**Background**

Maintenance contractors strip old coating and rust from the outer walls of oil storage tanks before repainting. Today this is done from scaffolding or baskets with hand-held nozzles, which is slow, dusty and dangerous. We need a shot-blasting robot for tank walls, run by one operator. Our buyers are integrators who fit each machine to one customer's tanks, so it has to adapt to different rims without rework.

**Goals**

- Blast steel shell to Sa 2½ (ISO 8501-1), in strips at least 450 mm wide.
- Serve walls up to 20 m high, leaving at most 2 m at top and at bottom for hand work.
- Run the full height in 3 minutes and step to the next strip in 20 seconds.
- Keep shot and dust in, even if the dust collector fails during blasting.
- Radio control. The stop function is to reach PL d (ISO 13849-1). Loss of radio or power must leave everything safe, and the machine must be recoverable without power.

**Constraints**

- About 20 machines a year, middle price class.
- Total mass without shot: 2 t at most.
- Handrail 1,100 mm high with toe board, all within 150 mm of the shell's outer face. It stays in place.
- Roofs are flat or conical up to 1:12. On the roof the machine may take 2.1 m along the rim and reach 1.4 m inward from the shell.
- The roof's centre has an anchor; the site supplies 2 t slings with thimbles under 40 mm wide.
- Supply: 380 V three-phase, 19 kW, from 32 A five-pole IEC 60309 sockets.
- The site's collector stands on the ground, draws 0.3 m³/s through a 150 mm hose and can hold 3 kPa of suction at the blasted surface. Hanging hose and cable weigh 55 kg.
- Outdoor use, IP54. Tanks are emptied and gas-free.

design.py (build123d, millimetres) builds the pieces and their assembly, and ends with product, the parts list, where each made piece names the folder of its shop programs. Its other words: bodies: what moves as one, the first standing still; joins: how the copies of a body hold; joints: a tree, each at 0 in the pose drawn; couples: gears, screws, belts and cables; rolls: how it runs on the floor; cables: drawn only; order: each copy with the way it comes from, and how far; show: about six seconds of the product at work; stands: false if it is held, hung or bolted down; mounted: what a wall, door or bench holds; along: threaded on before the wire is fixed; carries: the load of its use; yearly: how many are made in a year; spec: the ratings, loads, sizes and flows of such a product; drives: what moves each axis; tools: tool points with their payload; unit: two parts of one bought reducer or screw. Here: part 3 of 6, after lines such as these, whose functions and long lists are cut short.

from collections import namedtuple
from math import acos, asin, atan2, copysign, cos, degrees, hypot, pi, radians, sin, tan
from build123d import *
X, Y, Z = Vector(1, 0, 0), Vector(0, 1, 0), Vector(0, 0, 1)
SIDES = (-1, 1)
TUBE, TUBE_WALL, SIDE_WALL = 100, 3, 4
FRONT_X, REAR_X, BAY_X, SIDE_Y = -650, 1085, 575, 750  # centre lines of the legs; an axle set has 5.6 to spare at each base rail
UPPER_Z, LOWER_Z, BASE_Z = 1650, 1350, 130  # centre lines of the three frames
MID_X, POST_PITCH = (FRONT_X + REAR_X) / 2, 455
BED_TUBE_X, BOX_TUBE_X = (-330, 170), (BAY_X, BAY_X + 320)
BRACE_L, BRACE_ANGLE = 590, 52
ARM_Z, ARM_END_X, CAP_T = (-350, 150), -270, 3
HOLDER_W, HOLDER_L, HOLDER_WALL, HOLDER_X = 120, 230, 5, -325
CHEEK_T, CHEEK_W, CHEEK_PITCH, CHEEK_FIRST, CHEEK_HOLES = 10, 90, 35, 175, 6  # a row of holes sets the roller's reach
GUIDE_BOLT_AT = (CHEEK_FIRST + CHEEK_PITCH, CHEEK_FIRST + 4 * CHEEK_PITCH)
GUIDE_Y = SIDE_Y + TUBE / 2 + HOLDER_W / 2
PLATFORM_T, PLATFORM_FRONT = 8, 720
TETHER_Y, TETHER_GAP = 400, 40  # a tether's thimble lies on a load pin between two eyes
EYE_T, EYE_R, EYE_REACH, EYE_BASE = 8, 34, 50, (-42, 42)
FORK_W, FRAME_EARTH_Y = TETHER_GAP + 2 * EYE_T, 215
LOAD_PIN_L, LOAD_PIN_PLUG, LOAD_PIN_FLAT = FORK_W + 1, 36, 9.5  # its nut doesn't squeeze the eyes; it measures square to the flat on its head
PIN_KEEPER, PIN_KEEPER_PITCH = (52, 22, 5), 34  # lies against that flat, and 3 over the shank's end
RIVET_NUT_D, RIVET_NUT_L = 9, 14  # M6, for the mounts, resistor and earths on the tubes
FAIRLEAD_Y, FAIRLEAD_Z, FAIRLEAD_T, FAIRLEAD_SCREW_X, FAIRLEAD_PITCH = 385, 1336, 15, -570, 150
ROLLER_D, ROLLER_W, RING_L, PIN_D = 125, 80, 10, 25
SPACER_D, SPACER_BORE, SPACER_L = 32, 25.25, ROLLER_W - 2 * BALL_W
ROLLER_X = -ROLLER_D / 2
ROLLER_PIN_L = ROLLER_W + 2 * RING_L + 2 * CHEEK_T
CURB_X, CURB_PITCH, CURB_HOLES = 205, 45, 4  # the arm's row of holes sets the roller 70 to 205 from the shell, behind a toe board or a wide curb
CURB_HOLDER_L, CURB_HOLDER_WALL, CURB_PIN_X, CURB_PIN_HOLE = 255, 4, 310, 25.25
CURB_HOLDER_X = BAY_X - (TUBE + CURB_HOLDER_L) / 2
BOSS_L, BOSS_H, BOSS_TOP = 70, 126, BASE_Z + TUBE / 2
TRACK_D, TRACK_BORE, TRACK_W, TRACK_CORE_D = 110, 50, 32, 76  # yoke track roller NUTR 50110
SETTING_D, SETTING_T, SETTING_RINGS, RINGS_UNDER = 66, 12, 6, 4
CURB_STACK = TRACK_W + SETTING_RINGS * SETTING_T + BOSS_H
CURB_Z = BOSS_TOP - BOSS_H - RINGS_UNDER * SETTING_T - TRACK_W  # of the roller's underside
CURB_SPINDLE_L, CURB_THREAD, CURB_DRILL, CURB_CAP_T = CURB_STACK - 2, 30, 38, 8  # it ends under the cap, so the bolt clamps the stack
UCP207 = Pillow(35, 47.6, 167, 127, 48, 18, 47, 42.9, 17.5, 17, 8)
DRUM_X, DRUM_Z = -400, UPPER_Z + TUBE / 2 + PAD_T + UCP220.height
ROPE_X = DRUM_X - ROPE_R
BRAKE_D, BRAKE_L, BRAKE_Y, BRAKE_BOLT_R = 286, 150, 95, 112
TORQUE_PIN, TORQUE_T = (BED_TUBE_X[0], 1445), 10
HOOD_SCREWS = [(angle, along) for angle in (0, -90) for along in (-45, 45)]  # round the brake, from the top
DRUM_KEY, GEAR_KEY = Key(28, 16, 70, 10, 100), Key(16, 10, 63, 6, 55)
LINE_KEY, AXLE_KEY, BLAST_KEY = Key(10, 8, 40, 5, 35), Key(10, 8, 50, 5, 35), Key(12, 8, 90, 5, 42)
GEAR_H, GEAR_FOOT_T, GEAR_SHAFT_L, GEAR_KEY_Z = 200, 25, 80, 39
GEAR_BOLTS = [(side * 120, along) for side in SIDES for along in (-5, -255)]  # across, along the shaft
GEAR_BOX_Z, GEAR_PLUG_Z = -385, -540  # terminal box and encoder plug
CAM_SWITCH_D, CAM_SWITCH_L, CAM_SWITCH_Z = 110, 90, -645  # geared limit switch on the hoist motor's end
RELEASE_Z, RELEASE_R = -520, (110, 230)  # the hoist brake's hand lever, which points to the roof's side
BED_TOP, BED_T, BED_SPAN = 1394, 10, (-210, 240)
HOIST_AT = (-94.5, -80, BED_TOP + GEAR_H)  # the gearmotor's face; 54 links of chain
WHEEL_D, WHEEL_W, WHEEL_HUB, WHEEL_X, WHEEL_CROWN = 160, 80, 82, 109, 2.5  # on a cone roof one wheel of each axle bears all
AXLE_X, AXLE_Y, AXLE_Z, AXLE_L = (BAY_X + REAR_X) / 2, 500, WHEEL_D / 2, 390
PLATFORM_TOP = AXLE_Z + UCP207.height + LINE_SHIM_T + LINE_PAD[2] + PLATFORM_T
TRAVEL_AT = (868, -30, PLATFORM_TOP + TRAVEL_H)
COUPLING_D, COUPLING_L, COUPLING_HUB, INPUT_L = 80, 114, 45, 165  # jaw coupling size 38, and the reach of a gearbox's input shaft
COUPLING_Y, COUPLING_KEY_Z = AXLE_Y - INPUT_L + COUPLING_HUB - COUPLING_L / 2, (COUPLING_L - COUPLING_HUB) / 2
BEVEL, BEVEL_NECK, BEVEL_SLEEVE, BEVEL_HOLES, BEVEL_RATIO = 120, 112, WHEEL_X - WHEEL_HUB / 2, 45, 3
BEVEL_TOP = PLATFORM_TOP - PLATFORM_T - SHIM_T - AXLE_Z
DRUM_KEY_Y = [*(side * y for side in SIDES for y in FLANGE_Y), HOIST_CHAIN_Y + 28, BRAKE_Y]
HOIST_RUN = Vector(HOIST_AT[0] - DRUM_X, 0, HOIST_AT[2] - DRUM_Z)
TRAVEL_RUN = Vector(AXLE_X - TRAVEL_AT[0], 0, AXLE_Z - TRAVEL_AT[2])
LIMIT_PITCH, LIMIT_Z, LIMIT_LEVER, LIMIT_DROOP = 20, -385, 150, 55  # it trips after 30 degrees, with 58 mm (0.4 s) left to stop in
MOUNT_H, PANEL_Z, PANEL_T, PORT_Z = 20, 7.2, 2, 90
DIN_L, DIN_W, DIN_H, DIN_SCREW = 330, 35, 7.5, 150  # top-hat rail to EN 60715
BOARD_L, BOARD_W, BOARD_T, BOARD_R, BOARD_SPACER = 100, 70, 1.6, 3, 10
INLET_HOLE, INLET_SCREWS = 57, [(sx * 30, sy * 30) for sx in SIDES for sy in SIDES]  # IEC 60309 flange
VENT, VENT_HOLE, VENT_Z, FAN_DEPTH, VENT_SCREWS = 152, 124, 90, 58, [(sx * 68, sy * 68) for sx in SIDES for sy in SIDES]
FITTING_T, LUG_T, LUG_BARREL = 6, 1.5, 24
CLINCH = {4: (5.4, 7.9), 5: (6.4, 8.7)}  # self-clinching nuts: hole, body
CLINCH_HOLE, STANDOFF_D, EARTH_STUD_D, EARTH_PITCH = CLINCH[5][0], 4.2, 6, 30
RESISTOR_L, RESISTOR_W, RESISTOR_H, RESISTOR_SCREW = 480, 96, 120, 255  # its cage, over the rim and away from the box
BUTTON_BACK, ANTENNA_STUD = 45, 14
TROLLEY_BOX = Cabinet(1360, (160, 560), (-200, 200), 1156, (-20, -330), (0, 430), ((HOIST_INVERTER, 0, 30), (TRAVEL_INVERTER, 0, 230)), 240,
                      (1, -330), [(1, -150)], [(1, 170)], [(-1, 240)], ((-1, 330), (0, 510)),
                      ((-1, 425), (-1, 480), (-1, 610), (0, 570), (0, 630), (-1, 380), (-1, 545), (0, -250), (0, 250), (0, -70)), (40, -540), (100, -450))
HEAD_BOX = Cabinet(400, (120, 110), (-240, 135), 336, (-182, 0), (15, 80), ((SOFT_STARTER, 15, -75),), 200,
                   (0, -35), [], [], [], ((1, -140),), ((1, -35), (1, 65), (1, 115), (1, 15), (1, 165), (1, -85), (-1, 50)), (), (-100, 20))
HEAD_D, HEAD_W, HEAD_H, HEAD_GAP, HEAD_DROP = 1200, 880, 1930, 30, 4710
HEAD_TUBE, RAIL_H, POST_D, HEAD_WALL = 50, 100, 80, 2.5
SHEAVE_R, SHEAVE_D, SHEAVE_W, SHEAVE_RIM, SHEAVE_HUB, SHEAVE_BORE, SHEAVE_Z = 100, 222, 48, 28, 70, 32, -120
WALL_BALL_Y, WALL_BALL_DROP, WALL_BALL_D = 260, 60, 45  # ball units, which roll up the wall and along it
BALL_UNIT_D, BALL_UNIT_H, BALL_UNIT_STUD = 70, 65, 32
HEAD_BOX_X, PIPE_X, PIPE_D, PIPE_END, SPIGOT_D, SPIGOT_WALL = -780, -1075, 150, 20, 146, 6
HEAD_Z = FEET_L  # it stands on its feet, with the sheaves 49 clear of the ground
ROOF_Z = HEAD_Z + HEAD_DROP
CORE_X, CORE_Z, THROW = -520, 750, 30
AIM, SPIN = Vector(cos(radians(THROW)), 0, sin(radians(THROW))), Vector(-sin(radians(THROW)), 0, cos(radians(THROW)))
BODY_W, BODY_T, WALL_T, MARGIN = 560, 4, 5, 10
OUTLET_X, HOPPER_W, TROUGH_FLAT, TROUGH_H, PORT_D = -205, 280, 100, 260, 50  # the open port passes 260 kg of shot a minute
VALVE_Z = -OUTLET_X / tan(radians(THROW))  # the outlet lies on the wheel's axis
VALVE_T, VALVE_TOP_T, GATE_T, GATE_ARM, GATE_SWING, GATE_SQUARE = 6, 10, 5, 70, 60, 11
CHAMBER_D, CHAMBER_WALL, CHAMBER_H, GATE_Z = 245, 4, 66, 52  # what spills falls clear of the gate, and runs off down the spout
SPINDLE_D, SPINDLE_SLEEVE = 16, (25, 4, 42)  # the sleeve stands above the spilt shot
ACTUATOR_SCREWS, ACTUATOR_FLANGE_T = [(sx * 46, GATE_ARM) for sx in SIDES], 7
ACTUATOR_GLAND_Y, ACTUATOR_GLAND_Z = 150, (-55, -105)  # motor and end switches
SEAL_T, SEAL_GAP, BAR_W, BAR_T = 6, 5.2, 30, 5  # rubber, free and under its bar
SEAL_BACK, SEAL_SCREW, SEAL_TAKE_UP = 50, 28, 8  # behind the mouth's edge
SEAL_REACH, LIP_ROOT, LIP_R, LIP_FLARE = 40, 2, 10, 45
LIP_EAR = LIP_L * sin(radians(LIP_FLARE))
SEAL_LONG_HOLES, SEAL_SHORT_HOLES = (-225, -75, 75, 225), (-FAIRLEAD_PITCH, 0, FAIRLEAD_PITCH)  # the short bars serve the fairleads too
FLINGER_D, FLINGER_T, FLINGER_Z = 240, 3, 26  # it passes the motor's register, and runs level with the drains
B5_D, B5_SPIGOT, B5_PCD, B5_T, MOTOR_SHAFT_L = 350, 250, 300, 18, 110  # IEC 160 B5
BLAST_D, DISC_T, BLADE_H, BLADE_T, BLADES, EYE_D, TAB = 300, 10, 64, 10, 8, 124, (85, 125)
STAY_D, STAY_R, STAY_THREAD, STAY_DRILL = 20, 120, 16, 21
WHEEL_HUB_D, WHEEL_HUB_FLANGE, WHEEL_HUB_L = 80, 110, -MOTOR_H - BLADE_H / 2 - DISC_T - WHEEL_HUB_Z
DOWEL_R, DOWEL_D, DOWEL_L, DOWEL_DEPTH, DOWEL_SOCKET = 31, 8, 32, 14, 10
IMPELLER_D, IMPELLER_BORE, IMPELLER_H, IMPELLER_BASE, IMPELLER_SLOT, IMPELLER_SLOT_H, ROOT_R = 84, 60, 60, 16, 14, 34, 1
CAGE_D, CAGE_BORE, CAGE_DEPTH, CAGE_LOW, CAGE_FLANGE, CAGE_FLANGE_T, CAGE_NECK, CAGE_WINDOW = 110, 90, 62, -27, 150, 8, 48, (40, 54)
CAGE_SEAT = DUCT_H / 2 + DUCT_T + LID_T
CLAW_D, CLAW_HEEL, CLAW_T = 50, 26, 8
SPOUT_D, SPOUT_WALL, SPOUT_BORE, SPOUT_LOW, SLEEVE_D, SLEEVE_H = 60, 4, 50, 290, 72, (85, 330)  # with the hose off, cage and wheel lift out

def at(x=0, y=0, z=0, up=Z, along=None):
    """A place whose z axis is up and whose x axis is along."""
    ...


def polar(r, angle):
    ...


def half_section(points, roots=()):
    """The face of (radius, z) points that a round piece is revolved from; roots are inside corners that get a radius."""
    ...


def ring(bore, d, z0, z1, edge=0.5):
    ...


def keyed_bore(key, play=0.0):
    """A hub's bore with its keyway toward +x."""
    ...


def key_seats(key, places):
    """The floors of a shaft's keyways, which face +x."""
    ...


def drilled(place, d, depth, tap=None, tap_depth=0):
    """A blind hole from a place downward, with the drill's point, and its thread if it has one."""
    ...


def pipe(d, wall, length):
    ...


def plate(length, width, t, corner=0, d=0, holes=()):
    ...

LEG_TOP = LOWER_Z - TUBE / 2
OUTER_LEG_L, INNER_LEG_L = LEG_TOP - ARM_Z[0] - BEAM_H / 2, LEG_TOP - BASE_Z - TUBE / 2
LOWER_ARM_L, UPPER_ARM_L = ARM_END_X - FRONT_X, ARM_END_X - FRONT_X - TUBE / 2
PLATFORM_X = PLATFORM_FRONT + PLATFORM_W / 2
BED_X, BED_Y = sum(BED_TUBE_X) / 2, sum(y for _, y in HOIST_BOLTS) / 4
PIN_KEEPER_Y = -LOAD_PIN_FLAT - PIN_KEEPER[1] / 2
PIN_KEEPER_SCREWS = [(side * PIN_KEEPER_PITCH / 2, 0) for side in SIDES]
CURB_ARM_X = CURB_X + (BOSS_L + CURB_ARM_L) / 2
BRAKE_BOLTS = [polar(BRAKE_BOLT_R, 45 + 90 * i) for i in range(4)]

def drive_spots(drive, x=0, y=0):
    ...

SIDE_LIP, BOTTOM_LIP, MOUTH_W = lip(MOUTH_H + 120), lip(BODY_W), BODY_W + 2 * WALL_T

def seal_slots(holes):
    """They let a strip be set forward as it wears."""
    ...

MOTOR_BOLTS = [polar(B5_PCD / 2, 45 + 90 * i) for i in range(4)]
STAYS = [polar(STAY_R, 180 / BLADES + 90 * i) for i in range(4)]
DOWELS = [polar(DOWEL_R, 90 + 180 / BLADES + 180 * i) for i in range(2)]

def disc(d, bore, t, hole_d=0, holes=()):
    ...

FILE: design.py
# ================================================================ head: blast wheel (balanced as a whole, with blades matched by weight)
def make_flinger_ring():
    """Stands on the motor shaft's shoulder."""
    with BuildPart() as part:
        add(ring(BLAST_KEY.shaft, WHEEL_HUB_D, 0, FLINGER_Z, 1))
        extrude(keyed_bore(BLAST_KEY), amount=FLINGER_Z, mode=Mode.SUBTRACT)
    return part.part


def make_flinger():
    """Roofs the motor's drive end, and sheds what comes down the hub, turning or standing; the wheel's screw clamps it under the hub."""
    with BuildPart() as part:
        with BuildSketch():
            Circle(FLINGER_D / 2)
            add(keyed_bore(BLAST_KEY, 0.2), mode=Mode.SUBTRACT)
        extrude(amount=FLINGER_T)
    return part.part


def make_wheel_hub():
    bore, r, flange, top = BLAST_KEY.shaft / 2, WHEEL_HUB_D / 2, WHEEL_HUB_FLANGE / 2, WHEEL_HUB_L
    with BuildPart() as part:
        revolve(half_section([(bore + 1, 0), (r - 1, 0), (r, 1), (r, top - 10), (flange, top - 10), (flange, top - 1), (flange - 1, top),
                              (bore + 1, top), (bore, top - 1), (bore, 1)]), Axis.Z)
        extrude(keyed_bore(BLAST_KEY), amount=top, mode=Mode.SUBTRACT)
        for x, y in DOWELS:
            add(drilled(at(x, y, top), DOWEL_D, DOWEL_DEPTH + 1), mode=Mode.SUBTRACT)
    return part.part


def wheel_side(bore):
    with BuildPart() as part:
        add(disc(BLAST_D, bore, DISC_T, 9, STAYS))
        with BuildSketch():
            with PolarLocations(sum(TAB) / 2, BLADES):
                Rectangle(TAB[1] - TAB[0] + 0.3, BLADE_T + 0.3)
        extrude(amount=DISC_T, mode=Mode.SUBTRACT)
    return part.part


def make_wheel_disc():
    with BuildPart() as part:
        add(wheel_side(BLAST_KEY.shaft))
        with Locations(*DOWELS):
            Hole(DOWEL_D / 2 + 0.1)
    return part.part


def make_wheel_ring():
    return wheel_side(EYE_D)


def make_blade():
    with BuildPart() as part:
        with BuildSketch():
            with Locations(((EYE_D + BLAST_D) / 4, 0)):
                RectangleRounded((BLAST_D - EYE_D) / 2 - 1, BLADE_H - 0.2, 2)
            with Locations((sum(TAB) / 2, 0)):
                RectangleRounded(TAB[1] - TAB[0], BLADE_H + 2 * DISC_T - 1, 2)
            with Locations(*[(x, side * BLADE_H / 2) for x in TAB for side in SIDES]):
                Circle(1.5, mode=Mode.SUBTRACT)  # relieves the tabs' roots for the quench
        extrude(amount=BLADE_T / 2, both=True)
    return part.part


def make_wheel_stay():
    with BuildPart() as part:
        Cylinder(STAY_D / 2, BLADE_H)
        chamfer(part.edges().filter_by(GeomType.CIRCLE), 0.5)
        for side in SIDES:
            add(drilled(at(z=side * BLADE_H / 2, up=Z * side), 6.8, STAY_DRILL, 8, STAY_THREAD), mode=Mode.SUBTRACT)
    return part.part


def notch(width, depth, rim):
    """What a slot toward +x takes out of a ring whose rim lies at z = rim."""
    with BuildPart() as slot:
        with BuildSketch(Plane.YZ):
            with Locations((0, rim)):
                RectangleRounded(width, 2 * depth, ROOT_R)
        extrude(amount=CAGE_D)
    return slot.part


def make_impeller():
    r, bore = IMPELLER_D / 2, IMPELLER_BORE / 2
    with BuildPart() as part:
        revolve(half_section([(8.75, 0), (r - 1, 0), (r, 1), (r, IMPELLER_H - 1), (r - 1, IMPELLER_H), (bore + 1, IMPELLER_H), (bore, IMPELLER_H - 1),
                              (bore, IMPELLER_BASE), (8.75, IMPELLER_BASE)], [(bore, IMPELLER_BASE)]), Axis.Z)
        with PolarLocations(0, BLADES):
            add(notch(IMPELLER_SLOT, IMPELLER_SLOT_H, IMPELLER_H), mode=Mode.SUBTRACT)
        for x, y in DOWELS:
            add(drilled(at(x, y, up=-Z), DOWEL_D + 0.2, DOWEL_SOCKET), mode=Mode.SUBTRACT)
    return part.part


CAGE_L = CAGE_SEAT - CAGE_LOW  # from its mouth to its flange
CAGE_TOP = CAGE_L + CAGE_FLANGE_T + CAGE_NECK


def make_control_cage():
    r, bore, neck, feed, flange = CAGE_D / 2, CAGE_BORE / 2, SPOUT_D / 2, SPOUT_BORE / 2, CAGE_FLANGE / 2
    with BuildPart() as part:
        revolve(half_section([(bore + 1, 0), (r - 1, 0), (r, 1), (r, CAGE_L), (flange, CAGE_L), (flange, CAGE_L + CAGE_FLANGE_T), (neck, CAGE_L + CAGE_FLANGE_T),
                              (neck, CAGE_TOP - 1), (neck - 1, CAGE_TOP), (feed, CAGE_TOP), (feed, CAGE_DEPTH), (bore, CAGE_DEPTH), (bore, 1)],
                             [(r, CAGE_L), (neck, CAGE_L + CAGE_FLANGE_T), (bore, CAGE_DEPTH)]), Axis.Z)
        add(notch(*CAGE_WINDOW, 0), mode=Mode.SUBTRACT)
    return part.part


CLAW_STEP = CAGE_FLANGE_T - 0.3  # its heel stands clear, so the nut clamps the cage


def make_cage_claw():
    with BuildPart() as part:
        revolve(half_section([(4.5, -CLAW_STEP), (CLAW_HEEL / 2 - 0.5, -CLAW_STEP), (CLAW_HEEL / 2, 0.5 - CLAW_STEP), (CLAW_HEEL / 2, 0), (CLAW_D / 2, 0),
                              (CLAW_D / 2, CLAW_T), (4.5, CLAW_T)]), Axis.Z)
    return part.part


# ================================================================ bought: drives and bearings
GEAR_CAVITY = [(28, 0), (28, -40), (60, -40), (60, -190), (0, -190)]


def make_gearmotor():
    """Foot-mounted cycloidal reducer with a brake motor; its shaft points to +z and x is up."""
    with BuildPart() as part:
        revolve(half_section([*reversed(GEAR_CAVITY), (62, 0), (66, -4), (66, -26), (90, -28), (98, -38), (124, -100), (128, -122), (162, -124), (165, -128),
                              (165, -148), (158, -150), (158, -182), (165, -184), (165, -204), (162, -208), (136, -212), (126, -266), (134, -268), (134, -296),
                              (104, -300), (104, -488), (122, -490), (122, -565), (112, -588), (92, -600), (0, -600)]), Axis.Z)
        with BuildSketch(Plane.XY.offset(-490)):
            with PolarLocations(109, 28):
                Rectangle(18, 5)  # cooling fins
        extrude(amount=182)
        with BuildSketch(Plane.XY.offset(-124)):
            with PolarLocations(146, 8, start_angle=22.5):
                RegularPolygon(11, 6)  # the ring gear's bolts
        extrude(amount=9)
        with BuildSketch(Plane.XY.offset(-215)):
            Polygon((-90, -75), (-90, 75), (GEAR_FOOT_T - GEAR_H, 104), (-GEAR_H, 104), (-GEAR_H, -104), (GEAR_FOOT_T - GEAR_H, -104), align=None)
        extrude(amount=160, dir=Z)
        with BuildSketch(Plane.YZ.offset(-GEAR_H)):
            with Locations((-122.5, -130), (122.5, -130)):
                RectangleRounded(55, 310, 14)
            with Locations(*GEAR_BOLTS):
                Circle(9, mode=Mode.SUBTRACT)
        extrude(amount=GEAR_FOOT_T)
        with BuildSketch(Plane.YZ.offset(95)):
            with Locations((0, GEAR_BOX_Z)):
                RectangleRounded(110, 110, 10)  # terminal box
        extrude(amount=105)
        with Locations(*[(160, side * 26, GEAR_BOX_Z - 60) for side in SIDES]):
            Cylinder(15, 24)  # its glands
        with Locations(at(125, 0, GEAR_PLUG_Z, up=X)):
            Cylinder(9, 30)  # encoder plug
        with Locations(at(166, 0, -166, up=X)):
            Cylinder(12, 26)  # oil breather
    return part.part


def make_hoist_gearmotor():
    with BuildPart() as part:
        add(make_gearmotor())
        with Locations((0, 0, CAM_SWITCH_Z)):
            Cylinder(CAM_SWITCH_D / 2, CAM_SWITCH_L)
        with Locations(at(0, -CAM_SWITCH_D / 2, CAM_SWITCH_Z, up=Y)):
            Cylinder(9, 30)  # its gland
        with Locations(at(0, -RELEASE_R[1], RELEASE_Z, up=Y)):
            Cylinder(6, RELEASE_R[1] - RELEASE_R[0], align=(Align.CENTER, Align.CENTER, Align.MIN))  # the brake's hand lever, drawn fixed
            Cylinder(12, 50, align=(Align.CENTER, Align.CENTER, Align.MIN))
    return part.part


def make_gearmotor_shaft():
    r = GEAR_KEY.shaft / 2
    with BuildPart() as part:
        revolve(half_section([(0, -189.5), (59.5, -189.5), (59.5, -40.5), (r, -40.5), (r, GEAR_SHAFT_L - 1.5), (r - 1.5, GEAR_SHAFT_L), (0, GEAR_SHAFT_L)]), Axis.Z)
        extrude(key_seats(GEAR_KEY, [GEAR_KEY_Z]), amount=GEAR_KEY.depth, mode=Mode.SUBTRACT)
    return part.part


def pillow_sizes(p):
    """Half the width of the housing's ring and of its web, and the radius of the flingers."""
    return 0.85 * p.ring_back, 0.5 * p.ring_back, 0.74 * p.height


def pillow_housing(p):
    """Its foot lies toward -x and the shaft along z."""
    wide, web, flinger = pillow_sizes(p)
    with BuildPart() as part:
        with BuildSketch():
            Circle(0.98 * p.height)
            Polygon((0, -0.98 * p.height), (0, 0.98 * p.height), (-p.height, 1.06 * p.height), (-p.height, -1.06 * p.height), align=None)
        extrude(amount=wide, both=True)
        with BuildSketch(Plane.YZ.offset(-p.height)):
            RectangleRounded(p.length, p.width, p.width / 6)
            with Locations(*[(side * p.holes / 2, 0) for side in SIDES]):
                SlotOverall(1.2 * p.slot, p.slot, mode=Mode.SUBTRACT)
        extrude(amount=p.foot)
        with Locations(at(p.height, up=X)):
            Cylinder(p.screw / 2, 2.5 * p.screw)  # grease nipple
        revolve(half_section([(0, -p.width), (flinger + 2, -p.width), (flinger + 2, -web), (p.ring_d / 2 + 0.05, -web), (p.ring_d / 2 + 0.05, web),
                              (flinger + 2, web), (flinger + 2, p.width), (0, p.width)]), Axis.Z, mode=Mode.SUBTRACT)
    return part.part


def pillow_screw(p):
    return at(p.ring_d / 2, 0, p.ring_l - p.ring_back - 0.7 * p.screw, up=X)


def pillow_insert(p):
    """The inner ring with its flingers; the set screw is in the long end."""
    wide, web, flinger = pillow_sizes(p)
    bore, r, end = p.bore / 2, p.ring_d / 2, p.ring_l - p.ring_back
    with BuildPart() as part:
        revolve(half_section([(bore + 1, -p.ring_back), (r, -p.ring_back), (r, 1 - wide), (flinger, 1 - wide), (flinger, -web - 0.2), (r, -web - 0.2), (r, web + 0.2),
                              (flinger, web + 0.2), (flinger, wide - 1), (r, wide - 1), (r, end), (bore + 1, end), (bore, end - 1), (bore, 1 - p.ring_back)]), Axis.Z)
        with Locations(pillow_screw(p)):
            Hole(p.screw / 2, r - bore + 2)
    return part.part


def make_overspeed_brake():
    r, half = BRAKE_D / 2, BRAKE_L / 2
    with BuildPart() as part:
        revolve(half_section([(65.05, -half), (r - 2, -half), (r, 2 - half), (r, half - 2), (r - 2, half), (65.05, half), (65.05, 25.2), (121, 25.2), (121, -25.2), (65.05, -25.2)]), Axis.Z)
        with Locations(*[(x, y, -half) for x, y in BRAKE_BOLTS]):
            Hole(6, 24)
        for angle, along in HOOD_SCREWS:
            with Locations(at(*polar(r, angle), along, up=Vector(polar(1, angle)), along=Z)):
                Hole(3, 14)
    return part.part


def make_overspeed_rotor():
    with BuildPart() as part:
        Cylinder(65, BRAKE_L + 4)
        Cylinder(120, 50)
        extrude(keyed_bore(DRUM_KEY, 0.04), amount=BRAKE_L, both=True, mode=Mode.SUBTRACT)
    return part.part


def make_bevel_case():
    """The axle runs along z, the line shaft comes from +y, and the pad toward +x is up."""
    with BuildPart() as part:
        Box(BEVEL, BEVEL, BEVEL)
        chamfer(part.edges(), 4)
        Cylinder(48, BEVEL + 12)
        with Locations(at(up=Y)):
            Cylinder(46, BEVEL_NECK, align=(Align.CENTER, Align.CENTER, Align.MIN))
        with BuildSketch(Plane.YZ):
            RectangleRounded(BEVEL - 8, BEVEL - 8, 6)
        extrude(amount=BEVEL_TOP)
        revolve(half_section([(0, -80), (25.05, -80), (25.05, -52.2), (45, -52.2), (45, -31.8), (25.05, -31.8), (25.05, 80), (0, 80)]), Axis.Z, mode=Mode.SUBTRACT)
        with Locations(at(up=Y)):
            Cylinder(26.05, BEVEL_NECK, align=(Align.CENTER, Align.CENTER, Align.MIN), mode=Mode.SUBTRACT)
        with Locations(at(0, 80, up=Y)):
            Cylinder(34, 20.4, mode=Mode.SUBTRACT)
        with Locations(*[at(BEVEL_TOP, sy * BEVEL_HOLES, sz * BEVEL_HOLES, up=X) for sy in SIDES for sz in SIDES]):
            Hole(4, 18)
    return part.part


INPUT_KEY_Z = INPUT_L - COUPLING_HUB / 2


def make_bevel_input():
    r = LINE_KEY.shaft / 2
    with BuildPart() as part:
        revolve(half_section([(0, 26), (20, 26), (26, 36), (26, 70), (33.5, 70), (33.5, 90), (26, 90), (26, BEVEL_NECK + 3), (r, BEVEL_NECK + 3),
                              (r, INPUT_L - 1), (r - 1, INPUT_L), (0, INPUT_L)]), Axis.Z)
        extrude(key_seats(LINE_KEY, [INPUT_KEY_Z]), amount=LINE_KEY.depth, mode=Mode.SUBTRACT)
    return part.part


COUPLING_SCREWS = [at(COUPLING_D / 2, 0, side * COUPLING_KEY_Z, up=X) for side in SIDES]


def make_coupling():
    """Its two hubs and their rubber spider are drawn as one"""
    r, half = COUPLING_D / 2, COUPLING_L / 2
    upper = [(r - 2, half - COUPLING_HUB - 3), (r, half - COUPLING_HUB), (r, half - 1), (r - 1, half), (0, half)]
    with BuildPart() as part:
        revolve(half_section(upper + [(x, -z) for x, z in reversed(upper)]), Axis.Z)
        extrude(keyed_bore(LINE_KEY, 0.04), amount=half, both=True, mode=Mode.SUBTRACT)
        with Locations(*COUPLING_SCREWS):
            Hole(4, r - LINE_KEY.shaft / 2)
    return part.part


def make_bevel_output():
    with BuildPart() as part:
        Cylinder(25, 2 * BEVEL_SLEEVE)
        with Locations((0, 0, -42)):
            Cylinder(44.5, 20)  # crown wheel
        extrude(keyed_bore(AXLE_KEY, 0.04), amount=BEVEL_SLEEVE, both=True, mode=Mode.SUBTRACT)
    return part.part

def make_travel_wheel():
    r, tread, hub = WHEEL_D / 2, WHEEL_W / 2, WHEEL_HUB / 2
    upper = [(r - WHEEL_CROWN, tread - 3), (r - WHEEL_CROWN - 3, tread), (r - 22, tread), (r - 26, 10), (35, 10), (32, hub), (0, hub)]
    lower = [(x, -z) for x, z in reversed(upper)]
    with BuildPart() as part:
        with BuildSketch(Plane.XZ):
            with BuildLine():
                Polyline(*upper, *lower)
                ThreePointArc(lower[-1], (r, 0), upper[0])
            make_face()
        revolve(axis=Axis.Z)
        extrude(keyed_bore(AXLE_KEY, 0.04), amount=hub, both=True, mode=Mode.SUBTRACT)
    return part.part


BALL_CENTRE = BALL_UNIT_H - WALL_BALL_D / 2


def make_ball_unit():
    r, rim = BALL_UNIT_D / 2, BALL_CENTRE + 8
    with BuildPart() as part:
        revolve(half_section([*shank(16, BALL_UNIT_STUD), (r, 0), (r, rim - 9), (r - 9, rim), (0, rim)]), Axis.Z)
        with Locations((0, 0, BALL_CENTRE)):
            Sphere(WALL_BALL_D / 2 + 0.05, mode=Mode.SUBTRACT)
    return part.part


def make_wall_ball():
    with BuildPart() as part:
        Sphere(WALL_BALL_D / 2)
    return part.part


def pitch_radius(wheel):
    return wheel.chain.pitch / 2 / sin(pi / wheel.teeth)


def sprocket(wheel, phase):
    """The chain's plane is z = 0; a roller is seated at the angle phase."""
    chain, r, step = wheel.chain, pitch_radius(wheel), 360 / wheel.teeth
    seat = chain.roller / 2 + 0.02
    with BuildSketch() as teeth:
        Circle(r + 0.3 * chain.roller)
        with PolarLocations(r, wheel.teeth, start_angle=phase):
            Circle(seat, mode=Mode.SUBTRACT)
            flank = polar(seat, 118 - step / 4)
            tip = (flank[0] + polar(chain.roller, 28 - step / 4)[0], flank[1] + polar(chain.roller, 28 - step / 4)[1])
            Polygon(flank, (flank[0], -flank[1]), (tip[0], -tip[1]), tip, align=None, mode=Mode.SUBTRACT)
    with BuildPart() as part:
        with Locations((0, 0, wheel.hub[0])):
            Cylinder(wheel.hub_d / 2, wheel.hub[1] - wheel.hub[0], align=(Align.CENTER, Align.CENTER, Align.MIN))
        for z in chain.rows:
            extrude(Pos(Z=z) * teeth.sketch, amount=0.465 * chain.inner, both=True)
        extrude(keyed_bore(wheel.key, 0.04), amount=80, both=True, mode=Mode.SUBTRACT)
        with Locations(sprocket_screw(wheel)):
            Hole(wheel.screw / 2, wheel.hub_d / 2 - wheel.key.shaft / 2)
    return part.part


def sprocket_screw(wheel):
    return at(wheel.hub_d / 2, 0, wheel.screw_z, up=X)


def chain_rollers(first, second, span):
    """Roller centres of a chain with one sprocket at the origin and the other span along +x."""
    r1, r2, pitch = pitch_radius(first), pitch_radius(second), first.chain.pitch
    leave = 90 - degrees(asin((r1 - r2) / span))
    back = [Vector(polar(r1, 180 - i * 360 / first.teeth)) for i in range(int((180 - leave) * first.teeth / 360) + 1)]
    front = [Vector(span, 0) + Vector(polar(r2, i * 360 / second.teeth)) for i in range(int(leave * second.teeth / 360) + 1)][::-1]
    links = round((front[0] - back[-1]).length / pitch)
    start, end = Vector(polar(r1, leave)), Vector(span, 0) + Vector(polar(r2, leave))
    way = (end - start).normalized()
    run = [back[-1] + (front[0] - back[-1]) * (i / links) for i in range(1, links)]
    upper = back + [start + way * (point - start).dot(way) for point in run] + front
    return [(p.X, p.Y) for p in upper] + [(p.X, -p.Y) for p in upper[-2:0:-1]]


def roller_chain(first, second, span):
    """The side plates are drawn as unbroken bands"""
    chain, r1, r2 = first.chain, pitch_radius(first), pitch_radius(second)
    leave = 90 - degrees(asin((r1 - r2) / span))
    width = chain.rows[-1] + chain.inner / 2 + chain.plate_t
    with BuildSketch() as band:
        for grown, mode in ((chain.plate_h / 2, Mode.ADD), (-chain.plate_h / 2, Mode.SUBTRACT)):
            a, b = polar(r1 + grown, leave), (span + polar(r2 + grown, leave)[0], polar(r2 + grown, leave)[1])
            with BuildLine():
                Line(a, b)
                ThreePointArc(b, (span + r2 + grown, 0), (b[0], -b[1]))
                Line((b[0], -b[1]), (a[0], -a[1]))
                ThreePointArc((a[0], -a[1]), (-r1 - grown, 0), a)
            make_face(mode=mode)
    with BuildPart() as part:
        extrude(band.sketch, amount=width, both=True)
        for z in chain.rows:
            with Locations((0, 0, z)):
                Box(4 * span, 4 * span, chain.inner, mode=Mode.SUBTRACT)
        with Locations(*chain_rollers(first, second, span)):
            Cylinder(chain.roller / 2, 2 * width - 2)
            Cylinder(chain.roller / 4, 2 * width + 3)
    return part.part


HOIST_PHASE, TRAVEL_PHASE = (degrees(atan2(run.X, run.Z)) for run in (HOIST_RUN, TRAVEL_RUN))  # from the top, about +y
MOTOR_BOX = (0, 185, -175)  # the blast motor's terminal box
MOTOR_CAVITY = [(0, -380), (26, -380), (26, -340), (86, -340), (86, -110), (26, -110), (26, -1)]


def make_blast_motor():
    spigot = B5_SPIGOT / 2 - 0.015
    with BuildPart() as part:
        revolve(half_section([*MOTOR_CAVITY, (112, -1), (112, 5), (spigot - 1, 5), (spigot, 4), (spigot, 0), (B5_D / 2, 0), (B5_D / 2, -B5_T), (118, -B5_T), (108, -40),
                              (108, -70), (126, -82), (126, -385), (157, -388), (157, -470), (135, -500), (0, -500)]), Axis.Z)
        with BuildSketch(Plane.XY.offset(-388)):
            with PolarLocations(138, 28):
                Rectangle(30, 5)
        extrude(amount=300)
        with Locations(MOTOR_BOX):
            Box(150, 130, 150)
        with Locations(at(-85, *MOTOR_BOX[1:], up=X)):
            Cylinder(17, 30)
        with Locations(*MOTOR_BOLTS):
            Hole(9.25, B5_T)
    return part.part


def make_blast_rotor():
    r, top = BLAST_KEY.shaft / 2, MOTOR_SHAFT_L
    with BuildPart() as part:
        revolve(half_section([(0, -379.5), (25.95, -379.5), (25.95, -339.5), (85.5, -339.5), (85.5, -110.5), (25.95, -110.5), (25.95, 0), (r - 0.01, 0), (r - 0.01, top - 1),
                              (r - 1, top), (8, top), (8, top - 36), (0, top - 36)]), Axis.Z)
        extrude(key_seats(BLAST_KEY, [top / 2 - 4]), amount=BLAST_KEY.depth, mode=Mode.SUBTRACT)
    return part.part


def make_valve_actuator():
    with BuildPart() as part:
        with BuildSketch():
            RectangleRounded(112, 50, 8)
            with Locations(*[(x, 0) for x, _ in ACTUATOR_SCREWS]):
                Circle(2.75, mode=Mode.SUBTRACT)
        extrude(amount=-ACTUATOR_FLANGE_T)
        with BuildSketch(Plane.XY.offset(-ACTUATOR_FLANGE_T)):
            with Locations((0, 55)):
                RectangleRounded(76, 170, 14)
        extrude(amount=-140)
        with Locations(*[at(0, ACTUATOR_GLAND_Y - 10, z, up=Y) for z in ACTUATOR_GLAND_Z]):
            Cylinder(9, 20)
        revolve(half_section([(0, 0), (8.05, 0), (8.05, -19.8), (16, -19.8), (16, -50.2), (0, -50.2)]), Axis.Z, mode=Mode.SUBTRACT)
    return part.part


SPINDLE_TOP, SPINDLE_THREAD = GATE_Z + GATE_T - 0.3, 14  # it ends under the gate's face, so the screw clamps the gate


def make_valve_spindle():
    with BuildPart() as part:
        revolve(half_section([(0, GATE_Z), (SPINDLE_D / 2, GATE_Z), (SPINDLE_D / 2, -20), (15.5, -20), (15.5, -50), (0, -50)]), Axis.Z)
        Box(GATE_SQUARE, GATE_SQUARE, SPINDLE_TOP, align=(Align.CENTER, Align.CENTER, Align.MIN))
        with Locations((0, 0, SPINDLE_TOP)):
            Hole(3, SPINDLE_THREAD)
    return part.part


def make_sheave_bush():
    return ring(PIN_D + 0.04, SHEAVE_BORE + 0.04, -SHEAVE_W / 2, SHEAVE_W / 2)


def make_feed_sleeve():
    return pipe(SLEEVE_D, (SLEEVE_D - SPOUT_D) / 2, SLEEVE_H[1] - SLEEVE_H[0])


def make_hose_clip():
    with BuildPart() as part:
        Cylinder(SLEEVE_D / 2 + 0.8, 12)
        with Locations((-SLEEVE_D / 2 - 5, 0)):
            Box(11, 22, 12)
        Hole(SLEEVE_D / 2)
    return part.part


def make_top_brush():
    """Lets 0.3 m3 of air a second into the mouth, and fans out between the side lips; its bristles are drawn as a comb"""
    tip = HEAD_GAP + SEAL_REACH
    edge = [(-SEAL_BACK, BODY_W / 2), (0, BODY_W / 2), (0, MOUTH_W / 2), (tip - LIP_EAR, MOUTH_W / 2), (tip, MOUTH_W / 2 + LIP_EAR)]
    with BuildPart() as part:
        with BuildSketch():
            Polygon(*[(x, -y) for x, y in edge], *reversed(edge), align=None)
            add(seal_slots(SEAL_LONG_HOLES), mode=Mode.SUBTRACT)
            with Locations((tip / 2, 0)):
                with GridLocations(0, 14, 1, 39):
                    Rectangle(tip, 6, mode=Mode.SUBTRACT)
        extrude(amount=SEAL_GAP)
    return part.part


# ================================================================ bought: electrics
def make_din_rail():
    with BuildPart() as part:
        with BuildSketch(Plane.XZ):
            right = [(13.5, 0), (13.5, DIN_H - 1), (DIN_W / 2, DIN_H - 1), (DIN_W / 2, DIN_H), (12.5, DIN_H), (12.5, 1)]
            Polygon(*right, *[(-x, z) for x, z in reversed(right)], align=None)
        extrude(amount=DIN_L / 2, both=True)
        with Locations(*[(0, side * DIN_SCREW) for side in SIDES]):
            Hole(2.25)
    return part.part


def module(width, length, height):
    """A device whose two latches snap round the rail's flanges; z = 0 is the top of the rail."""
    with BuildPart() as part:
        with BuildSketch(Plane.XZ):
            edge = DIN_W / 2
            latch = [(edge - 1, 0), (edge - 1, 14), (edge, 14), (edge, -1), (edge - 0.6, -1), (edge + 0.6, -4), (edge + 1.6, -4), (edge + 1.6, 14), (edge + 3, 14), (edge + 3, -4)]
            right = [*latch, (length / 2, -4), (length / 2, height - 15), (22.5, height - 15), (22.5, height)]
            Polygon(*right, *[(-x, z) for x, z in reversed(right)], align=None)
        extrude(amount=width / 2, both=True)
    return part.part


def drive_unit(drive):
    with BuildPart() as part:
        add(plate(drive.l, drive.w, 4, 4, 5.5, drive_spots(drive)))
        with GridLocations(0, drive.w / 8 - 0.5, 1, 9):
            Box(drive.l - 36, 3, 50, align=(Align.CENTER, Align.CENTER, Align.MIN))  # heat sink
        with Locations((0, 0, 50)):
            Box(drive.l - 36, drive.w, drive.h - 75, align=(Align.CENTER, Align.CENTER, Align.MIN))
            Box(drive.l - 100, drive.w, drive.h - 50, align=(Align.CENTER, Align.CENTER, Align.MIN))
    return part.part


def make_supply_inlet():
    with BuildPart() as part:
        add(plate(76, 76, FITTING_T, 8, 5.5, INLET_SCREWS))
        revolve(half_section([(0, -32), (27.5, -32), (27.5, 0), (31, 0), (31, 58), (28, 58), (28, 14), (0, 14)]), Axis.Z)
        with PolarLocations(15, 5):
            Cylinder(3, 46, align=(Align.CENTER, Align.CENTER, Align.MIN))
    return part.part


def make_earth_lug():
    with BuildPart() as part:
        with BuildSketch():
            SlotCenterPoint((6, 0), (0, 0), 12)
            Circle(6.4 / 2, mode=Mode.SUBTRACT)
        extrude(amount=LUG_T)
        with Locations(at(LUG_BARREL - 6, 0, 3.5, up=X)):
            Cylinder(3.5, 12)
    return part.part


def louvre(depth):
    with BuildPart() as part:
        add(plate(VENT, VENT, FITTING_T, 6, 5.5, VENT_SCREWS))
        with GridLocations(0, 15, 1, 7):
            Box(104, 9, 2 * FITTING_T, mode=Mode.SUBTRACT)
        with BuildSketch():
            RectangleRounded(VENT_HOLE - 1, VENT_HOLE - 1, 4)
            Circle(VENT_HOLE / 2 - 4, mode=Mode.SUBTRACT)
        extrude(amount=-depth)
    return part.part


def make_filter_fan():
    with BuildPart() as part:
        add(louvre(FAN_DEPTH))
        with Locations((0, 0, 15 - FAN_DEPTH)):
            Cylinder(22, 30)
            with PolarLocations(40, 7):
                Box(40, 2, 26, rotation=(45, 0, 0))
    return part.part


def make_braking_resistor():
    """A wire-wound tube in a slotted cage, which fingers can't enter."""
    with BuildPart() as part:
        add(plate(2 * RESISTOR_SCREW + 20, RESISTOR_W, 3, 4, 6.6, [(side * RESISTOR_SCREW, 0) for side in SIDES]))
        Box(RESISTOR_L, RESISTOR_W, RESISTOR_H, align=(Align.CENTER, Align.CENTER, Align.MIN))
        with Locations((0, 0, RESISTOR_H / 2)):
            Box(RESISTOR_L - 6, RESISTOR_W - 3, RESISTOR_H - 6, mode=Mode.SUBTRACT)
            with GridLocations(16, 0, 28, 1):
                Box(7, RESISTOR_W, RESISTOR_H - 30, mode=Mode.SUBTRACT)
            Cylinder(25, RESISTOR_L - 6, rotation=(0, 90, 0))
    return part.part


def saddle(rise, cables):
    """Holds cables, given as (y, diameter), that run along x."""
    low, high = cables[0][0] - cables[0][1] / 2 - 3, cables[-1][0] + cables[-1][1] / 2 + 3
    with BuildPart() as part:
        with Locations((0, (low + high) / 2)):
            Box(28, high - low + 14, 1.2, align=(Align.CENTER, Align.CENTER, Align.MIN))
            Box(12, high - low, 2 * rise + 1, align=(Align.CENTER, Align.CENTER, Align.MIN))
        for y, d in cables:
            with Locations(at(0, y, rise, up=X)):
                Hole(d / 2 + 0.1)
    return part.part


def make_stop_button():
    with BuildPart() as part:
        revolve(half_section([(0, -BUTTON_BACK), (9.5, -BUTTON_BACK), (9.5, -16), (11, -16), (11, 0), (15, 0), (15, 12), (11, 14), (11, 22), (20, 24), (20, 32), (14, 37), (0, 38)]), Axis.Z)
    return part.part


def make_recovery_switch():
    with BuildPart() as part:
        revolve(half_section([(0, -BUTTON_BACK), (9.5, -BUTTON_BACK), (9.5, -16), (11, -16), (11, 0), (15, 0), (15, 10), (11, 12), (11, 20), (0, 20)]), Axis.Z)
        with Locations((0, 0, 20)):
            Box(2.5, 9, 16, mode=Mode.SUBTRACT)  # for its key
    return part.part


def make_antenna():
    with BuildPart() as part:
        with BuildSketch(Plane.XZ):
            with BuildLine():
                Polyline((0, 32), (0, -ANTENNA_STUD), (8, -ANTENNA_STUD), (8, 0), (24, 0), (24, 8))
                RadiusArc((24, 8), (0, 32), -24)
            make_face()
        revolve(axis=Axis.Z)
    return part.part


def gland(thread, cable):
    r = thread / 2
    with BuildPart() as part:
        revolve(half_section([(0, -9), (r, -9), (r, 8), (r + 2.5, 8), (r + 2.5, 22), (r - 1, 28), (0, 28)]), Axis.Z)
        extrude(hexagon(thread + 5), amount=5)
        Hole(cable / 2)
    return part.part


def make_rubber_mount():
    with BuildPart() as part:
        revolve(half_section([(0, -10), (3, -10), (3, 0), (15, 0), (15, 3), (13, MOUNT_H / 2), (15, MOUNT_H - 3), (15, MOUNT_H), (3, MOUNT_H), (3, MOUNT_H + 18), (0, MOUNT_H + 18)]), Axis.Z)
    return part.part


def make_board_spacer():
    return pipe(STANDOFF_D, (STANDOFF_D - 3) / 2, PANEL_T + BOARD_SPACER)


def make_limit_switch():
    """EN 50047; lies on z = 0 with its lever toward -y. The lever, which only an overrun moves, is drawn fixed"""
    with BuildPart() as part:
        with Locations((0, -20, 15)):
            Box(31, 62, 30)
        with BuildSketch(Plane.XY.offset(30)):
            pivot = Vector(0, -43)
            roller = pivot + Vector(polar(LIMIT_LEVER, -LIMIT_DROOP))
            SlotCenterPoint((pivot + roller) / 2, roller, 10)
            with Locations(roller):
                Circle(9)
        extrude(amount=8)
        with Locations(at(0, 18, 15, up=Y)):
            Cylinder(9, 16)
        with Locations(*[(side * LIMIT_PITCH / 2, 0) for side in SIDES]):
            Hole(2.15)
    return part.part


def make_wall_sensor():
    with BuildPart() as part:
        revolve(half_section([(0, -38), (6, -38), (6, -24), (9, -24), (9, 46), (0, 46)]), Axis.Z)
    return part.part


def make_suction_switch():
    with BuildPart() as part:
        revolve(half_section([(2, -10), (5, -10), (5, 0), (10, 0), (10, 8), (30, 10), (30, 44), (8, 46), (8, 60), (0, 60), (0, 12), (2, 12)]), Axis.Z)
    return part.part


# ================================================================ bought: fasteners
# Screws and studs that have no lock nut are set with medium-strength threadlocker; the earth studs are left bare.
HEX = {6: (10, 4, 5.2), 8: (13, 5.3, 6.8), 10: (16, 6.4, 8.4), 12: (18, 7.5, 10.8), 14: (21, 8.8, 12.8), 16: (24, 10, 14.8), 20: (30, 12.5, 18), 24: (36, 15, 21.5)}  # flats, head, nut
CAP = {3: (5.5, 2.5), 4: (7, 3), 5: (8.5, 4), 6: (10, 5), 8: (13, 6), 10: (16, 8), 12: (18, 10), 16: (24, 14)}  # head, key
WASHER = {6: (6.4, 18, 1.6), 8: (8.4, 16, 1.6), 14: (15, 28, 2.5), 16: (17, 30, 3), 20: (21, 37, 3), 24: (25, 44, 4)}


def hexagon(flats, z=0):
    with BuildSketch(Plane.XY.offset(z)) as section:
        RegularPolygon(flats / 2, 6, major_radius=False)
    return section.sketch


def shank(d, length):
    return [(0, -length), (d / 2 - 0.5, -length), (d / 2, 0.5 - length), (d / 2, 0)]


def hex_bolt(d, length):
    with BuildPart() as part:
        revolve(half_section([*shank(d, length), (0, 0)]), Axis.Z)
        extrude(hexagon(HEX[d][0]), amount=HEX[d][1])
    return part.part


def socket_screw(outline, key, depth):
    with BuildPart() as part:
        revolve(half_section(outline), Axis.Z)
        extrude(hexagon(key, outline[-1][1]), amount=-depth, mode=Mode.SUBTRACT)
    return part.part


def cap_screw(d, length):
    head, key = CAP[d]
    return socket_screw([*shank(d, length), (head / 2, 0), (head / 2, 0.9 * d), (head / 2 - 0.1 * d, d), (0, d)], key, 0.55 * d)


def button_screw(d, length):
    head = {4: 7.6, 5: 9.5, 6: 10.5}[d] / 2
    return socket_screw([*shank(d, length), (head, 0), (head, 0.1 * d), (0.8 * head, 0.35 * d), (0.45 * head, 0.55 * d), (0, 0.55 * d)], 0.6 * d, 0.35 * d)


def sunk_screw(d, length):
    return socket_screw([*shank(d, length)[:3], (d / 2, -0.62 * d), (1.12 * d, 0), (0, 0)], 0.6 * d, 0.44 * d)


def set_screw(d, length):
    return socket_screw([*shank(d, length), (0, 0)], d / 2, 0.39 * length)


def shoulder(length):
    """25 f9 with an M20 end."""
    r = PIN_D / 2 - 0.015
    return [*shank(20, length + 27)[:3], (10, -length), (r - 0.5, -length), (r, 0.5 - length), (r, 0), (18, 0), (18, 15), (17, 16)]


def shoulder_screw(length):
    """ISO 7379."""
    return socket_screw([*shoulder(length), (0, 16)], 12, 10)


def make_load_pin():
    with BuildPart() as part:
        revolve(half_section([*shoulder(LOAD_PIN_L), (6, 16), (6, LOAD_PIN_PLUG), (0, LOAD_PIN_PLUG)]), Axis.Z)
        with Locations((0, -LOAD_PIN_FLAT)):
            Box(2 * PIN_D, PIN_D, LOAD_PIN_PLUG, align=(Align.CENTER, Align.MAX, Align.MIN), mode=Mode.SUBTRACT)
    return part.part


def stud(d, length):
    with BuildPart() as part:
        revolve(half_section([*shank(d, length), (0, 0)]), Axis.Z)
    return part.part


def nut(d, flats=None, height=None, collar=0):
    flats, height = flats or HEX[d][0], height or HEX[d][2]
    with BuildPart() as part:
        extrude(hexagon(flats), amount=height)
        if collar:
            with Locations((0, 0, height)):
                Cone(0.47 * flats, 0.4 * flats, collar, align=(Align.CENTER, Align.CENTER, Align.MIN))
        Hole(d / 2)
    return part.part


def lock_nut(d):
    return nut(d, collar=0.3 * d)


def make_dome_nut():
    with BuildPart() as part:
        extrude(hexagon(13), amount=6.4)
        with Locations((0, 0, 9.85)):
            Sphere(6.15)
            Cylinder(6.15, 4, align=(Align.CENTER, Align.CENTER, Align.MAX))
        Hole(4, 9.6)
    return part.part


def washer(d):
    return disc(WASHER[d][1], WASHER[d][0], WASHER[d][2])


def clinch_nut(d):
    hole, body = (size / 2 for size in CLINCH[d])
    with BuildPart() as part:
        revolve(half_section([(d / 2, -0.9), (hole, -0.9), (hole, 0), (body, 0), (body, 2), (d / 2, 2)]), Axis.Z)
    return part.part


def make_rivet_nut():
    """Its flush head and the bulge behind the wall aren't drawn"""
    return ring(6, RIVET_NUT_D, -RIVET_NUT_L, 0, 0.2)


def make_earth_stud():
    with BuildPart() as part:
        revolve(half_section([(0, 0), (EARTH_STUD_D / 2, 0), (EARTH_STUD_D / 2, 11.4), (EARTH_STUD_D / 2 - 0.6, 12), (0, 12)]), Axis.Z)
    return part.part


def make_dowel():
    with BuildPart() as part:
        Cylinder(DOWEL_D / 2 + 0.005, DOWEL_L, align=(Align.CENTER, Align.CENTER, Align.MIN))
        chamfer(part.edges().filter_by(GeomType.CIRCLE), 0.8)
    return part.part


def parallel_key(key):
    with BuildPart() as part:
        with BuildSketch():
            SlotOverall(key.length, key.w)
        extrude(amount=key.h)
    return part.part


# ================================================================ where the copies lie
PLACES = {}


def place(name, base, *spots):
    PLACES.setdefault(name, []).extend(base * spot for spot in spots or [Location()])


def laid(name, piece):
    return [spot * piece for spot in PLACES[name]]


def key_place(key, z):
    return at(key.shaft / 2 - key.depth, 0, z, up=X, along=Z)


def over_key(key, length, z):
    """A set screw whose tip bears on the key."""
    return at(key.shaft / 2 - key.depth + key.h + length, 0, z, up=X)


ROOF, HEAD = Pos(Z=ROOF_Z), Pos(Z=HEAD_Z)
CORE = HEAD * Pos(CORE_X, 0, CORE_Z)
WHEEL, VALVE = CORE * at(up=SPIN, along=AIM), CORE * Pos(OUTLET_X, 0, VALVE_Z)
DRUM = ROOF * at(DRUM_X, 0, DRUM_Z, up=Y, along=Z)
HOIST_MOTOR, TRAVEL_MOTOR = (ROOF * at(*face, up=-Y, along=Z) for face in (HOIST_AT, TRAVEL_AT))
LINE = ROOF * at(AXLE_X, 0, AXLE_Z, up=Y, along=Z)
BOXES = {"Trolley": (TROLLEY_BOX, ROOF * Pos(sum(BOX_TUBE_X) / 2, 0, LOWER_Z + TUBE / 2 + MOUNT_H)),
         "Head": (HEAD_BOX, HEAD * at(HEAD_BOX_X, 0, RAIL_H + MOUNT_H, along=Y))}

# ---- trolley frame
BRACE_RUN, BRACE_RISE = polar(BRACE_L, BRACE_ANGLE)


def brace(x, y, way):
    """From the leg at x, y up to the lower frame."""
    middle = Vector(x, y, LEG_TOP - BRACE_RISE / 2) + way * (TUBE + BRACE_RUN) / 2
    return at(*middle, up=way.cross(Z), along=way * BRACE_RUN + Z * BRACE_RISE)


place("Side rail", ROOF, *[at(MID_X, s * SIDE_Y, z, along=X * -s) for z in (LOWER_Z, UPPER_Z) for s in SIDES])
place("End rail", ROOF, *[at(x, 0, z, along=Y * s) for z, front in ((LOWER_Z, FRONT_X), (UPPER_Z, FRONT_X), (BASE_Z, BAY_X)) for s, x in zip(SIDES, (front, REAR_X))])
place("Base rail", ROOF, *[at(AXLE_X, s * SIDE_Y, BASE_Z, along=X * -s) for s in SIDES])
place("Bed tube", ROOF, *[at(x, 0, LOWER_Z, along=Y) for x in BED_TUBE_X])
place("Box tube", ROOF, *[at(x, 0, LOWER_Z, along=Y) for x in BOX_TUBE_X])
place("Post", ROOF, *[at(x, s * SIDE_Y, (LOWER_Z + UPPER_Z) / 2, up=Y, along=Z) for s in SIDES for x in (FRONT_X, MID_X - POST_PITCH, MID_X, MID_X + POST_PITCH, REAR_X)])
place("Outer leg", ROOF, *[at(FRONT_X, s * SIDE_Y, LEG_TOP - OUTER_LEG_L / 2, up=Y, along=Z) for s in SIDES])
place("Inner leg", ROOF, *[at(x, s * SIDE_Y, LEG_TOP - INNER_LEG_L / 2, up=Y, along=Z) for x in (BAY_X, REAR_X) for s in SIDES])
place("Knee brace", ROOF, *[brace(FRONT_X, s * SIDE_Y, X) for s in SIDES], *[brace(BAY_X, s * SIDE_Y, -X) for s in SIDES], *[brace(BAY_X, s * SIDE_Y, Y * -s) for s in SIDES])
place("Bottom beam", ROOF, at(FRONT_X, 0, ARM_Z[0], along=-Y))
place("Lower arm", ROOF, *[at(ARM_END_X - LOWER_ARM_L / 2, s * SIDE_Y, ARM_Z[0], up=Z * -s, along=X) for s in SIDES])
place("Upper arm", ROOF, *[at(ARM_END_X - UPPER_ARM_L / 2, s * SIDE_Y, ARM_Z[1]) for s in SIDES])
place("Hoist bed", ROOF, at(BED_X, BED_Y, BED_TOP - BED_T))
place("Platform", ROOF, at(PLATFORM_X, 0, PLATFORM_TOP - PLATFORM_T))
place("Torque lug", ROOF, at(TORQUE_PIN[0], BRAKE_Y - BRAKE_L / 2 - TORQUE_T, TORQUE_PIN[1], up=-Y))
for z in ARM_Z:
    for s in SIDES:
        y, bolts = s * GUIDE_Y, [ROLLER_X - x for x in GUIDE_BOLT_AT]
        place("Arm cap", ROOF, at(ARM_END_X, s * SIDE_Y, z, up=X))
        place("Roller holder", ROOF, at(HOLDER_X, y, z))
        place("Holder cap", ROOF, at(HOLDER_X - HOLDER_L / 2, y, z, up=-X))
        place("Guide cheek", ROOF, at(ROLLER_X, y, z - TUBE / 2 - CHEEK_T), at(ROLLER_X, y, z + TUBE / 2))
        place("Holder sleeve", ROOF, *[at(x, y, z - TUBE / 2) for x in bolts])
        place("Guide bolt", ROOF, *[at(x, y, z + TUBE / 2 + CHEEK_T) for x in bolts])
        place("Guide nut", ROOF, *[at(x, y, z - TUBE / 2 - CHEEK_T, up=-Z) for x in bolts])
for s in SIDES:
    place("Bearing pad", ROOF, at(DRUM_X, s * SIDE_Y, UPPER_Z + TUBE / 2))
    place("Bearing hanger", ROOF, *[at(x - side * TUBE / 2, s * AXLE_Y, AXLE_Z + UCP207.height, along=Y * side) for side, x in zip(SIDES, (BAY_X, REAR_X))])
    place("Tether eye", ROOF, *[at(REAR_X + TUBE / 2 + EYE_REACH, s * TETHER_Y + y, LOWER_Z, up=Y, along=Z) for y in (-FORK_W / 2, TETHER_GAP / 2)])
    place("Load pin", ROOF, at(REAR_X + TUBE / 2 + EYE_REACH, s * (TETHER_Y - FORK_W / 2), LOWER_Z, up=Y * -s, along=Z * -s))
    place("Pin keeper", PLACES["Load pin"][-1], Pos(Y=PIN_KEEPER_Y))
    place("Pin keeper screw", PLACES["Pin keeper"][-1], *[Pos(*hole, PIN_KEEPER[2]) for hole in PIN_KEEPER_SCREWS])
    place("Load pin washer", PLACES["Load pin"][-1], at(z=-LOAD_PIN_L, up=-Z))
    place("Load pin nut", PLACES["Load pin washer"][-1], Pos(Z=WASHER[20][2]))
    place("Fairlead shelf", ROOF, at(FRONT_X + TUBE / 2 + 25, s * FAIRLEAD_Y, FAIRLEAD_Z - 6))
    place("Fairlead", ROOF, at(ROPE_X, s * FAIRLEAD_Y, FAIRLEAD_Z))
    place("Fairlead bar", ROOF, at(FAIRLEAD_SCREW_X, s * FAIRLEAD_Y, FAIRLEAD_Z + FAIRLEAD_T, along=Y))
    place("Fairlead screw", PLACES["Fairlead bar"][-1], *[Pos(x, 0, BAR_T) for x in SEAL_SHORT_HOLES])
place("Limit switch", ROOF, at(FRONT_X + TUBE / 2, 0, LIMIT_Z, up=X))
place("Limit screw", PLACES["Limit switch"][0], *[Pos(s * LIMIT_PITCH / 2, 0, 30) for s in SIDES])

# ---- guide rollers: the lower pair bear on the shell, the upper pair only where the shell stands that high above the roof; z points to the pin's head
ROLLERS = [ROOF * at(ROLLER_X, s * GUIDE_Y, z) for z in ARM_Z for s in SIDES]
for centre in ROLLERS:
    place("Roller", centre)
    place("Roller spacer", centre, Pos(Z=-SPACER_L / 2))
    place("Distance ring", centre, at(z=ROLLER_W / 2), at(z=-ROLLER_W / 2, up=-Z))
    for name in ("Roller bearing inner", "Roller bearing outer"):
        place(name, centre, at(z=SPACER_L / 2), at(z=-SPACER_L / 2, up=-Z))
    place("Roller pin", centre, Pos(Z=ROLLER_PIN_L / 2))
    place("Pin washer", centre, at(z=-ROLLER_PIN_L / 2, up=-Z))
    place("Pin nut", centre, at(z=-ROLLER_PIN_L / 2 - WASHER[20][2], up=-Z))

# ---- curb rollers
for s in SIDES:
    place("Curb holder", ROOF, at(CURB_HOLDER_X, s * SIDE_Y, BASE_Z))
    place("Curb arm", ROOF, at(CURB_ARM_X, s * SIDE_Y, BASE_Z))
    place("Curb boss", ROOF, at(CURB_X, s * SIDE_Y, BOSS_TOP - BOSS_H))
    place("Curb pin", ROOF, at(CURB_PIN_X, s * (SIDE_Y + TUBE / 2), BASE_Z, up=Y * s))
    place("Curb pin washer", PLACES["Curb pin"][-1], at(z=-TUBE, up=-Z))
    place("Curb pin nut", PLACES["Curb pin washer"][-1], Pos(Z=WASHER[20][2]))
    spindle = ROOF * at(CURB_X, s * SIDE_Y, CURB_Z)
    place("Curb spindle", spindle)
    place("Curb roller", spindle, Pos(Z=TRACK_W / 2))
    place("Curb roller core", spindle, Pos(Z=TRACK_W / 2))
    place("Setting ring", spindle, *[Pos(Z=TRACK_W + i * SETTING_T + (BOSS_H if i >= RINGS_UNDER else 0)) for i in range(SETTING_RINGS)])
    place("Spindle cap", spindle, Pos(Z=CURB_STACK))
    place("Spindle bolt", spindle, Pos(Z=CURB_STACK + CURB_CAP_T))

# ---- winch
place("Drum shaft", DRUM)
place("Drum key", DRUM, *[key_place(DRUM_KEY, y) for y in DRUM_KEY_Y])
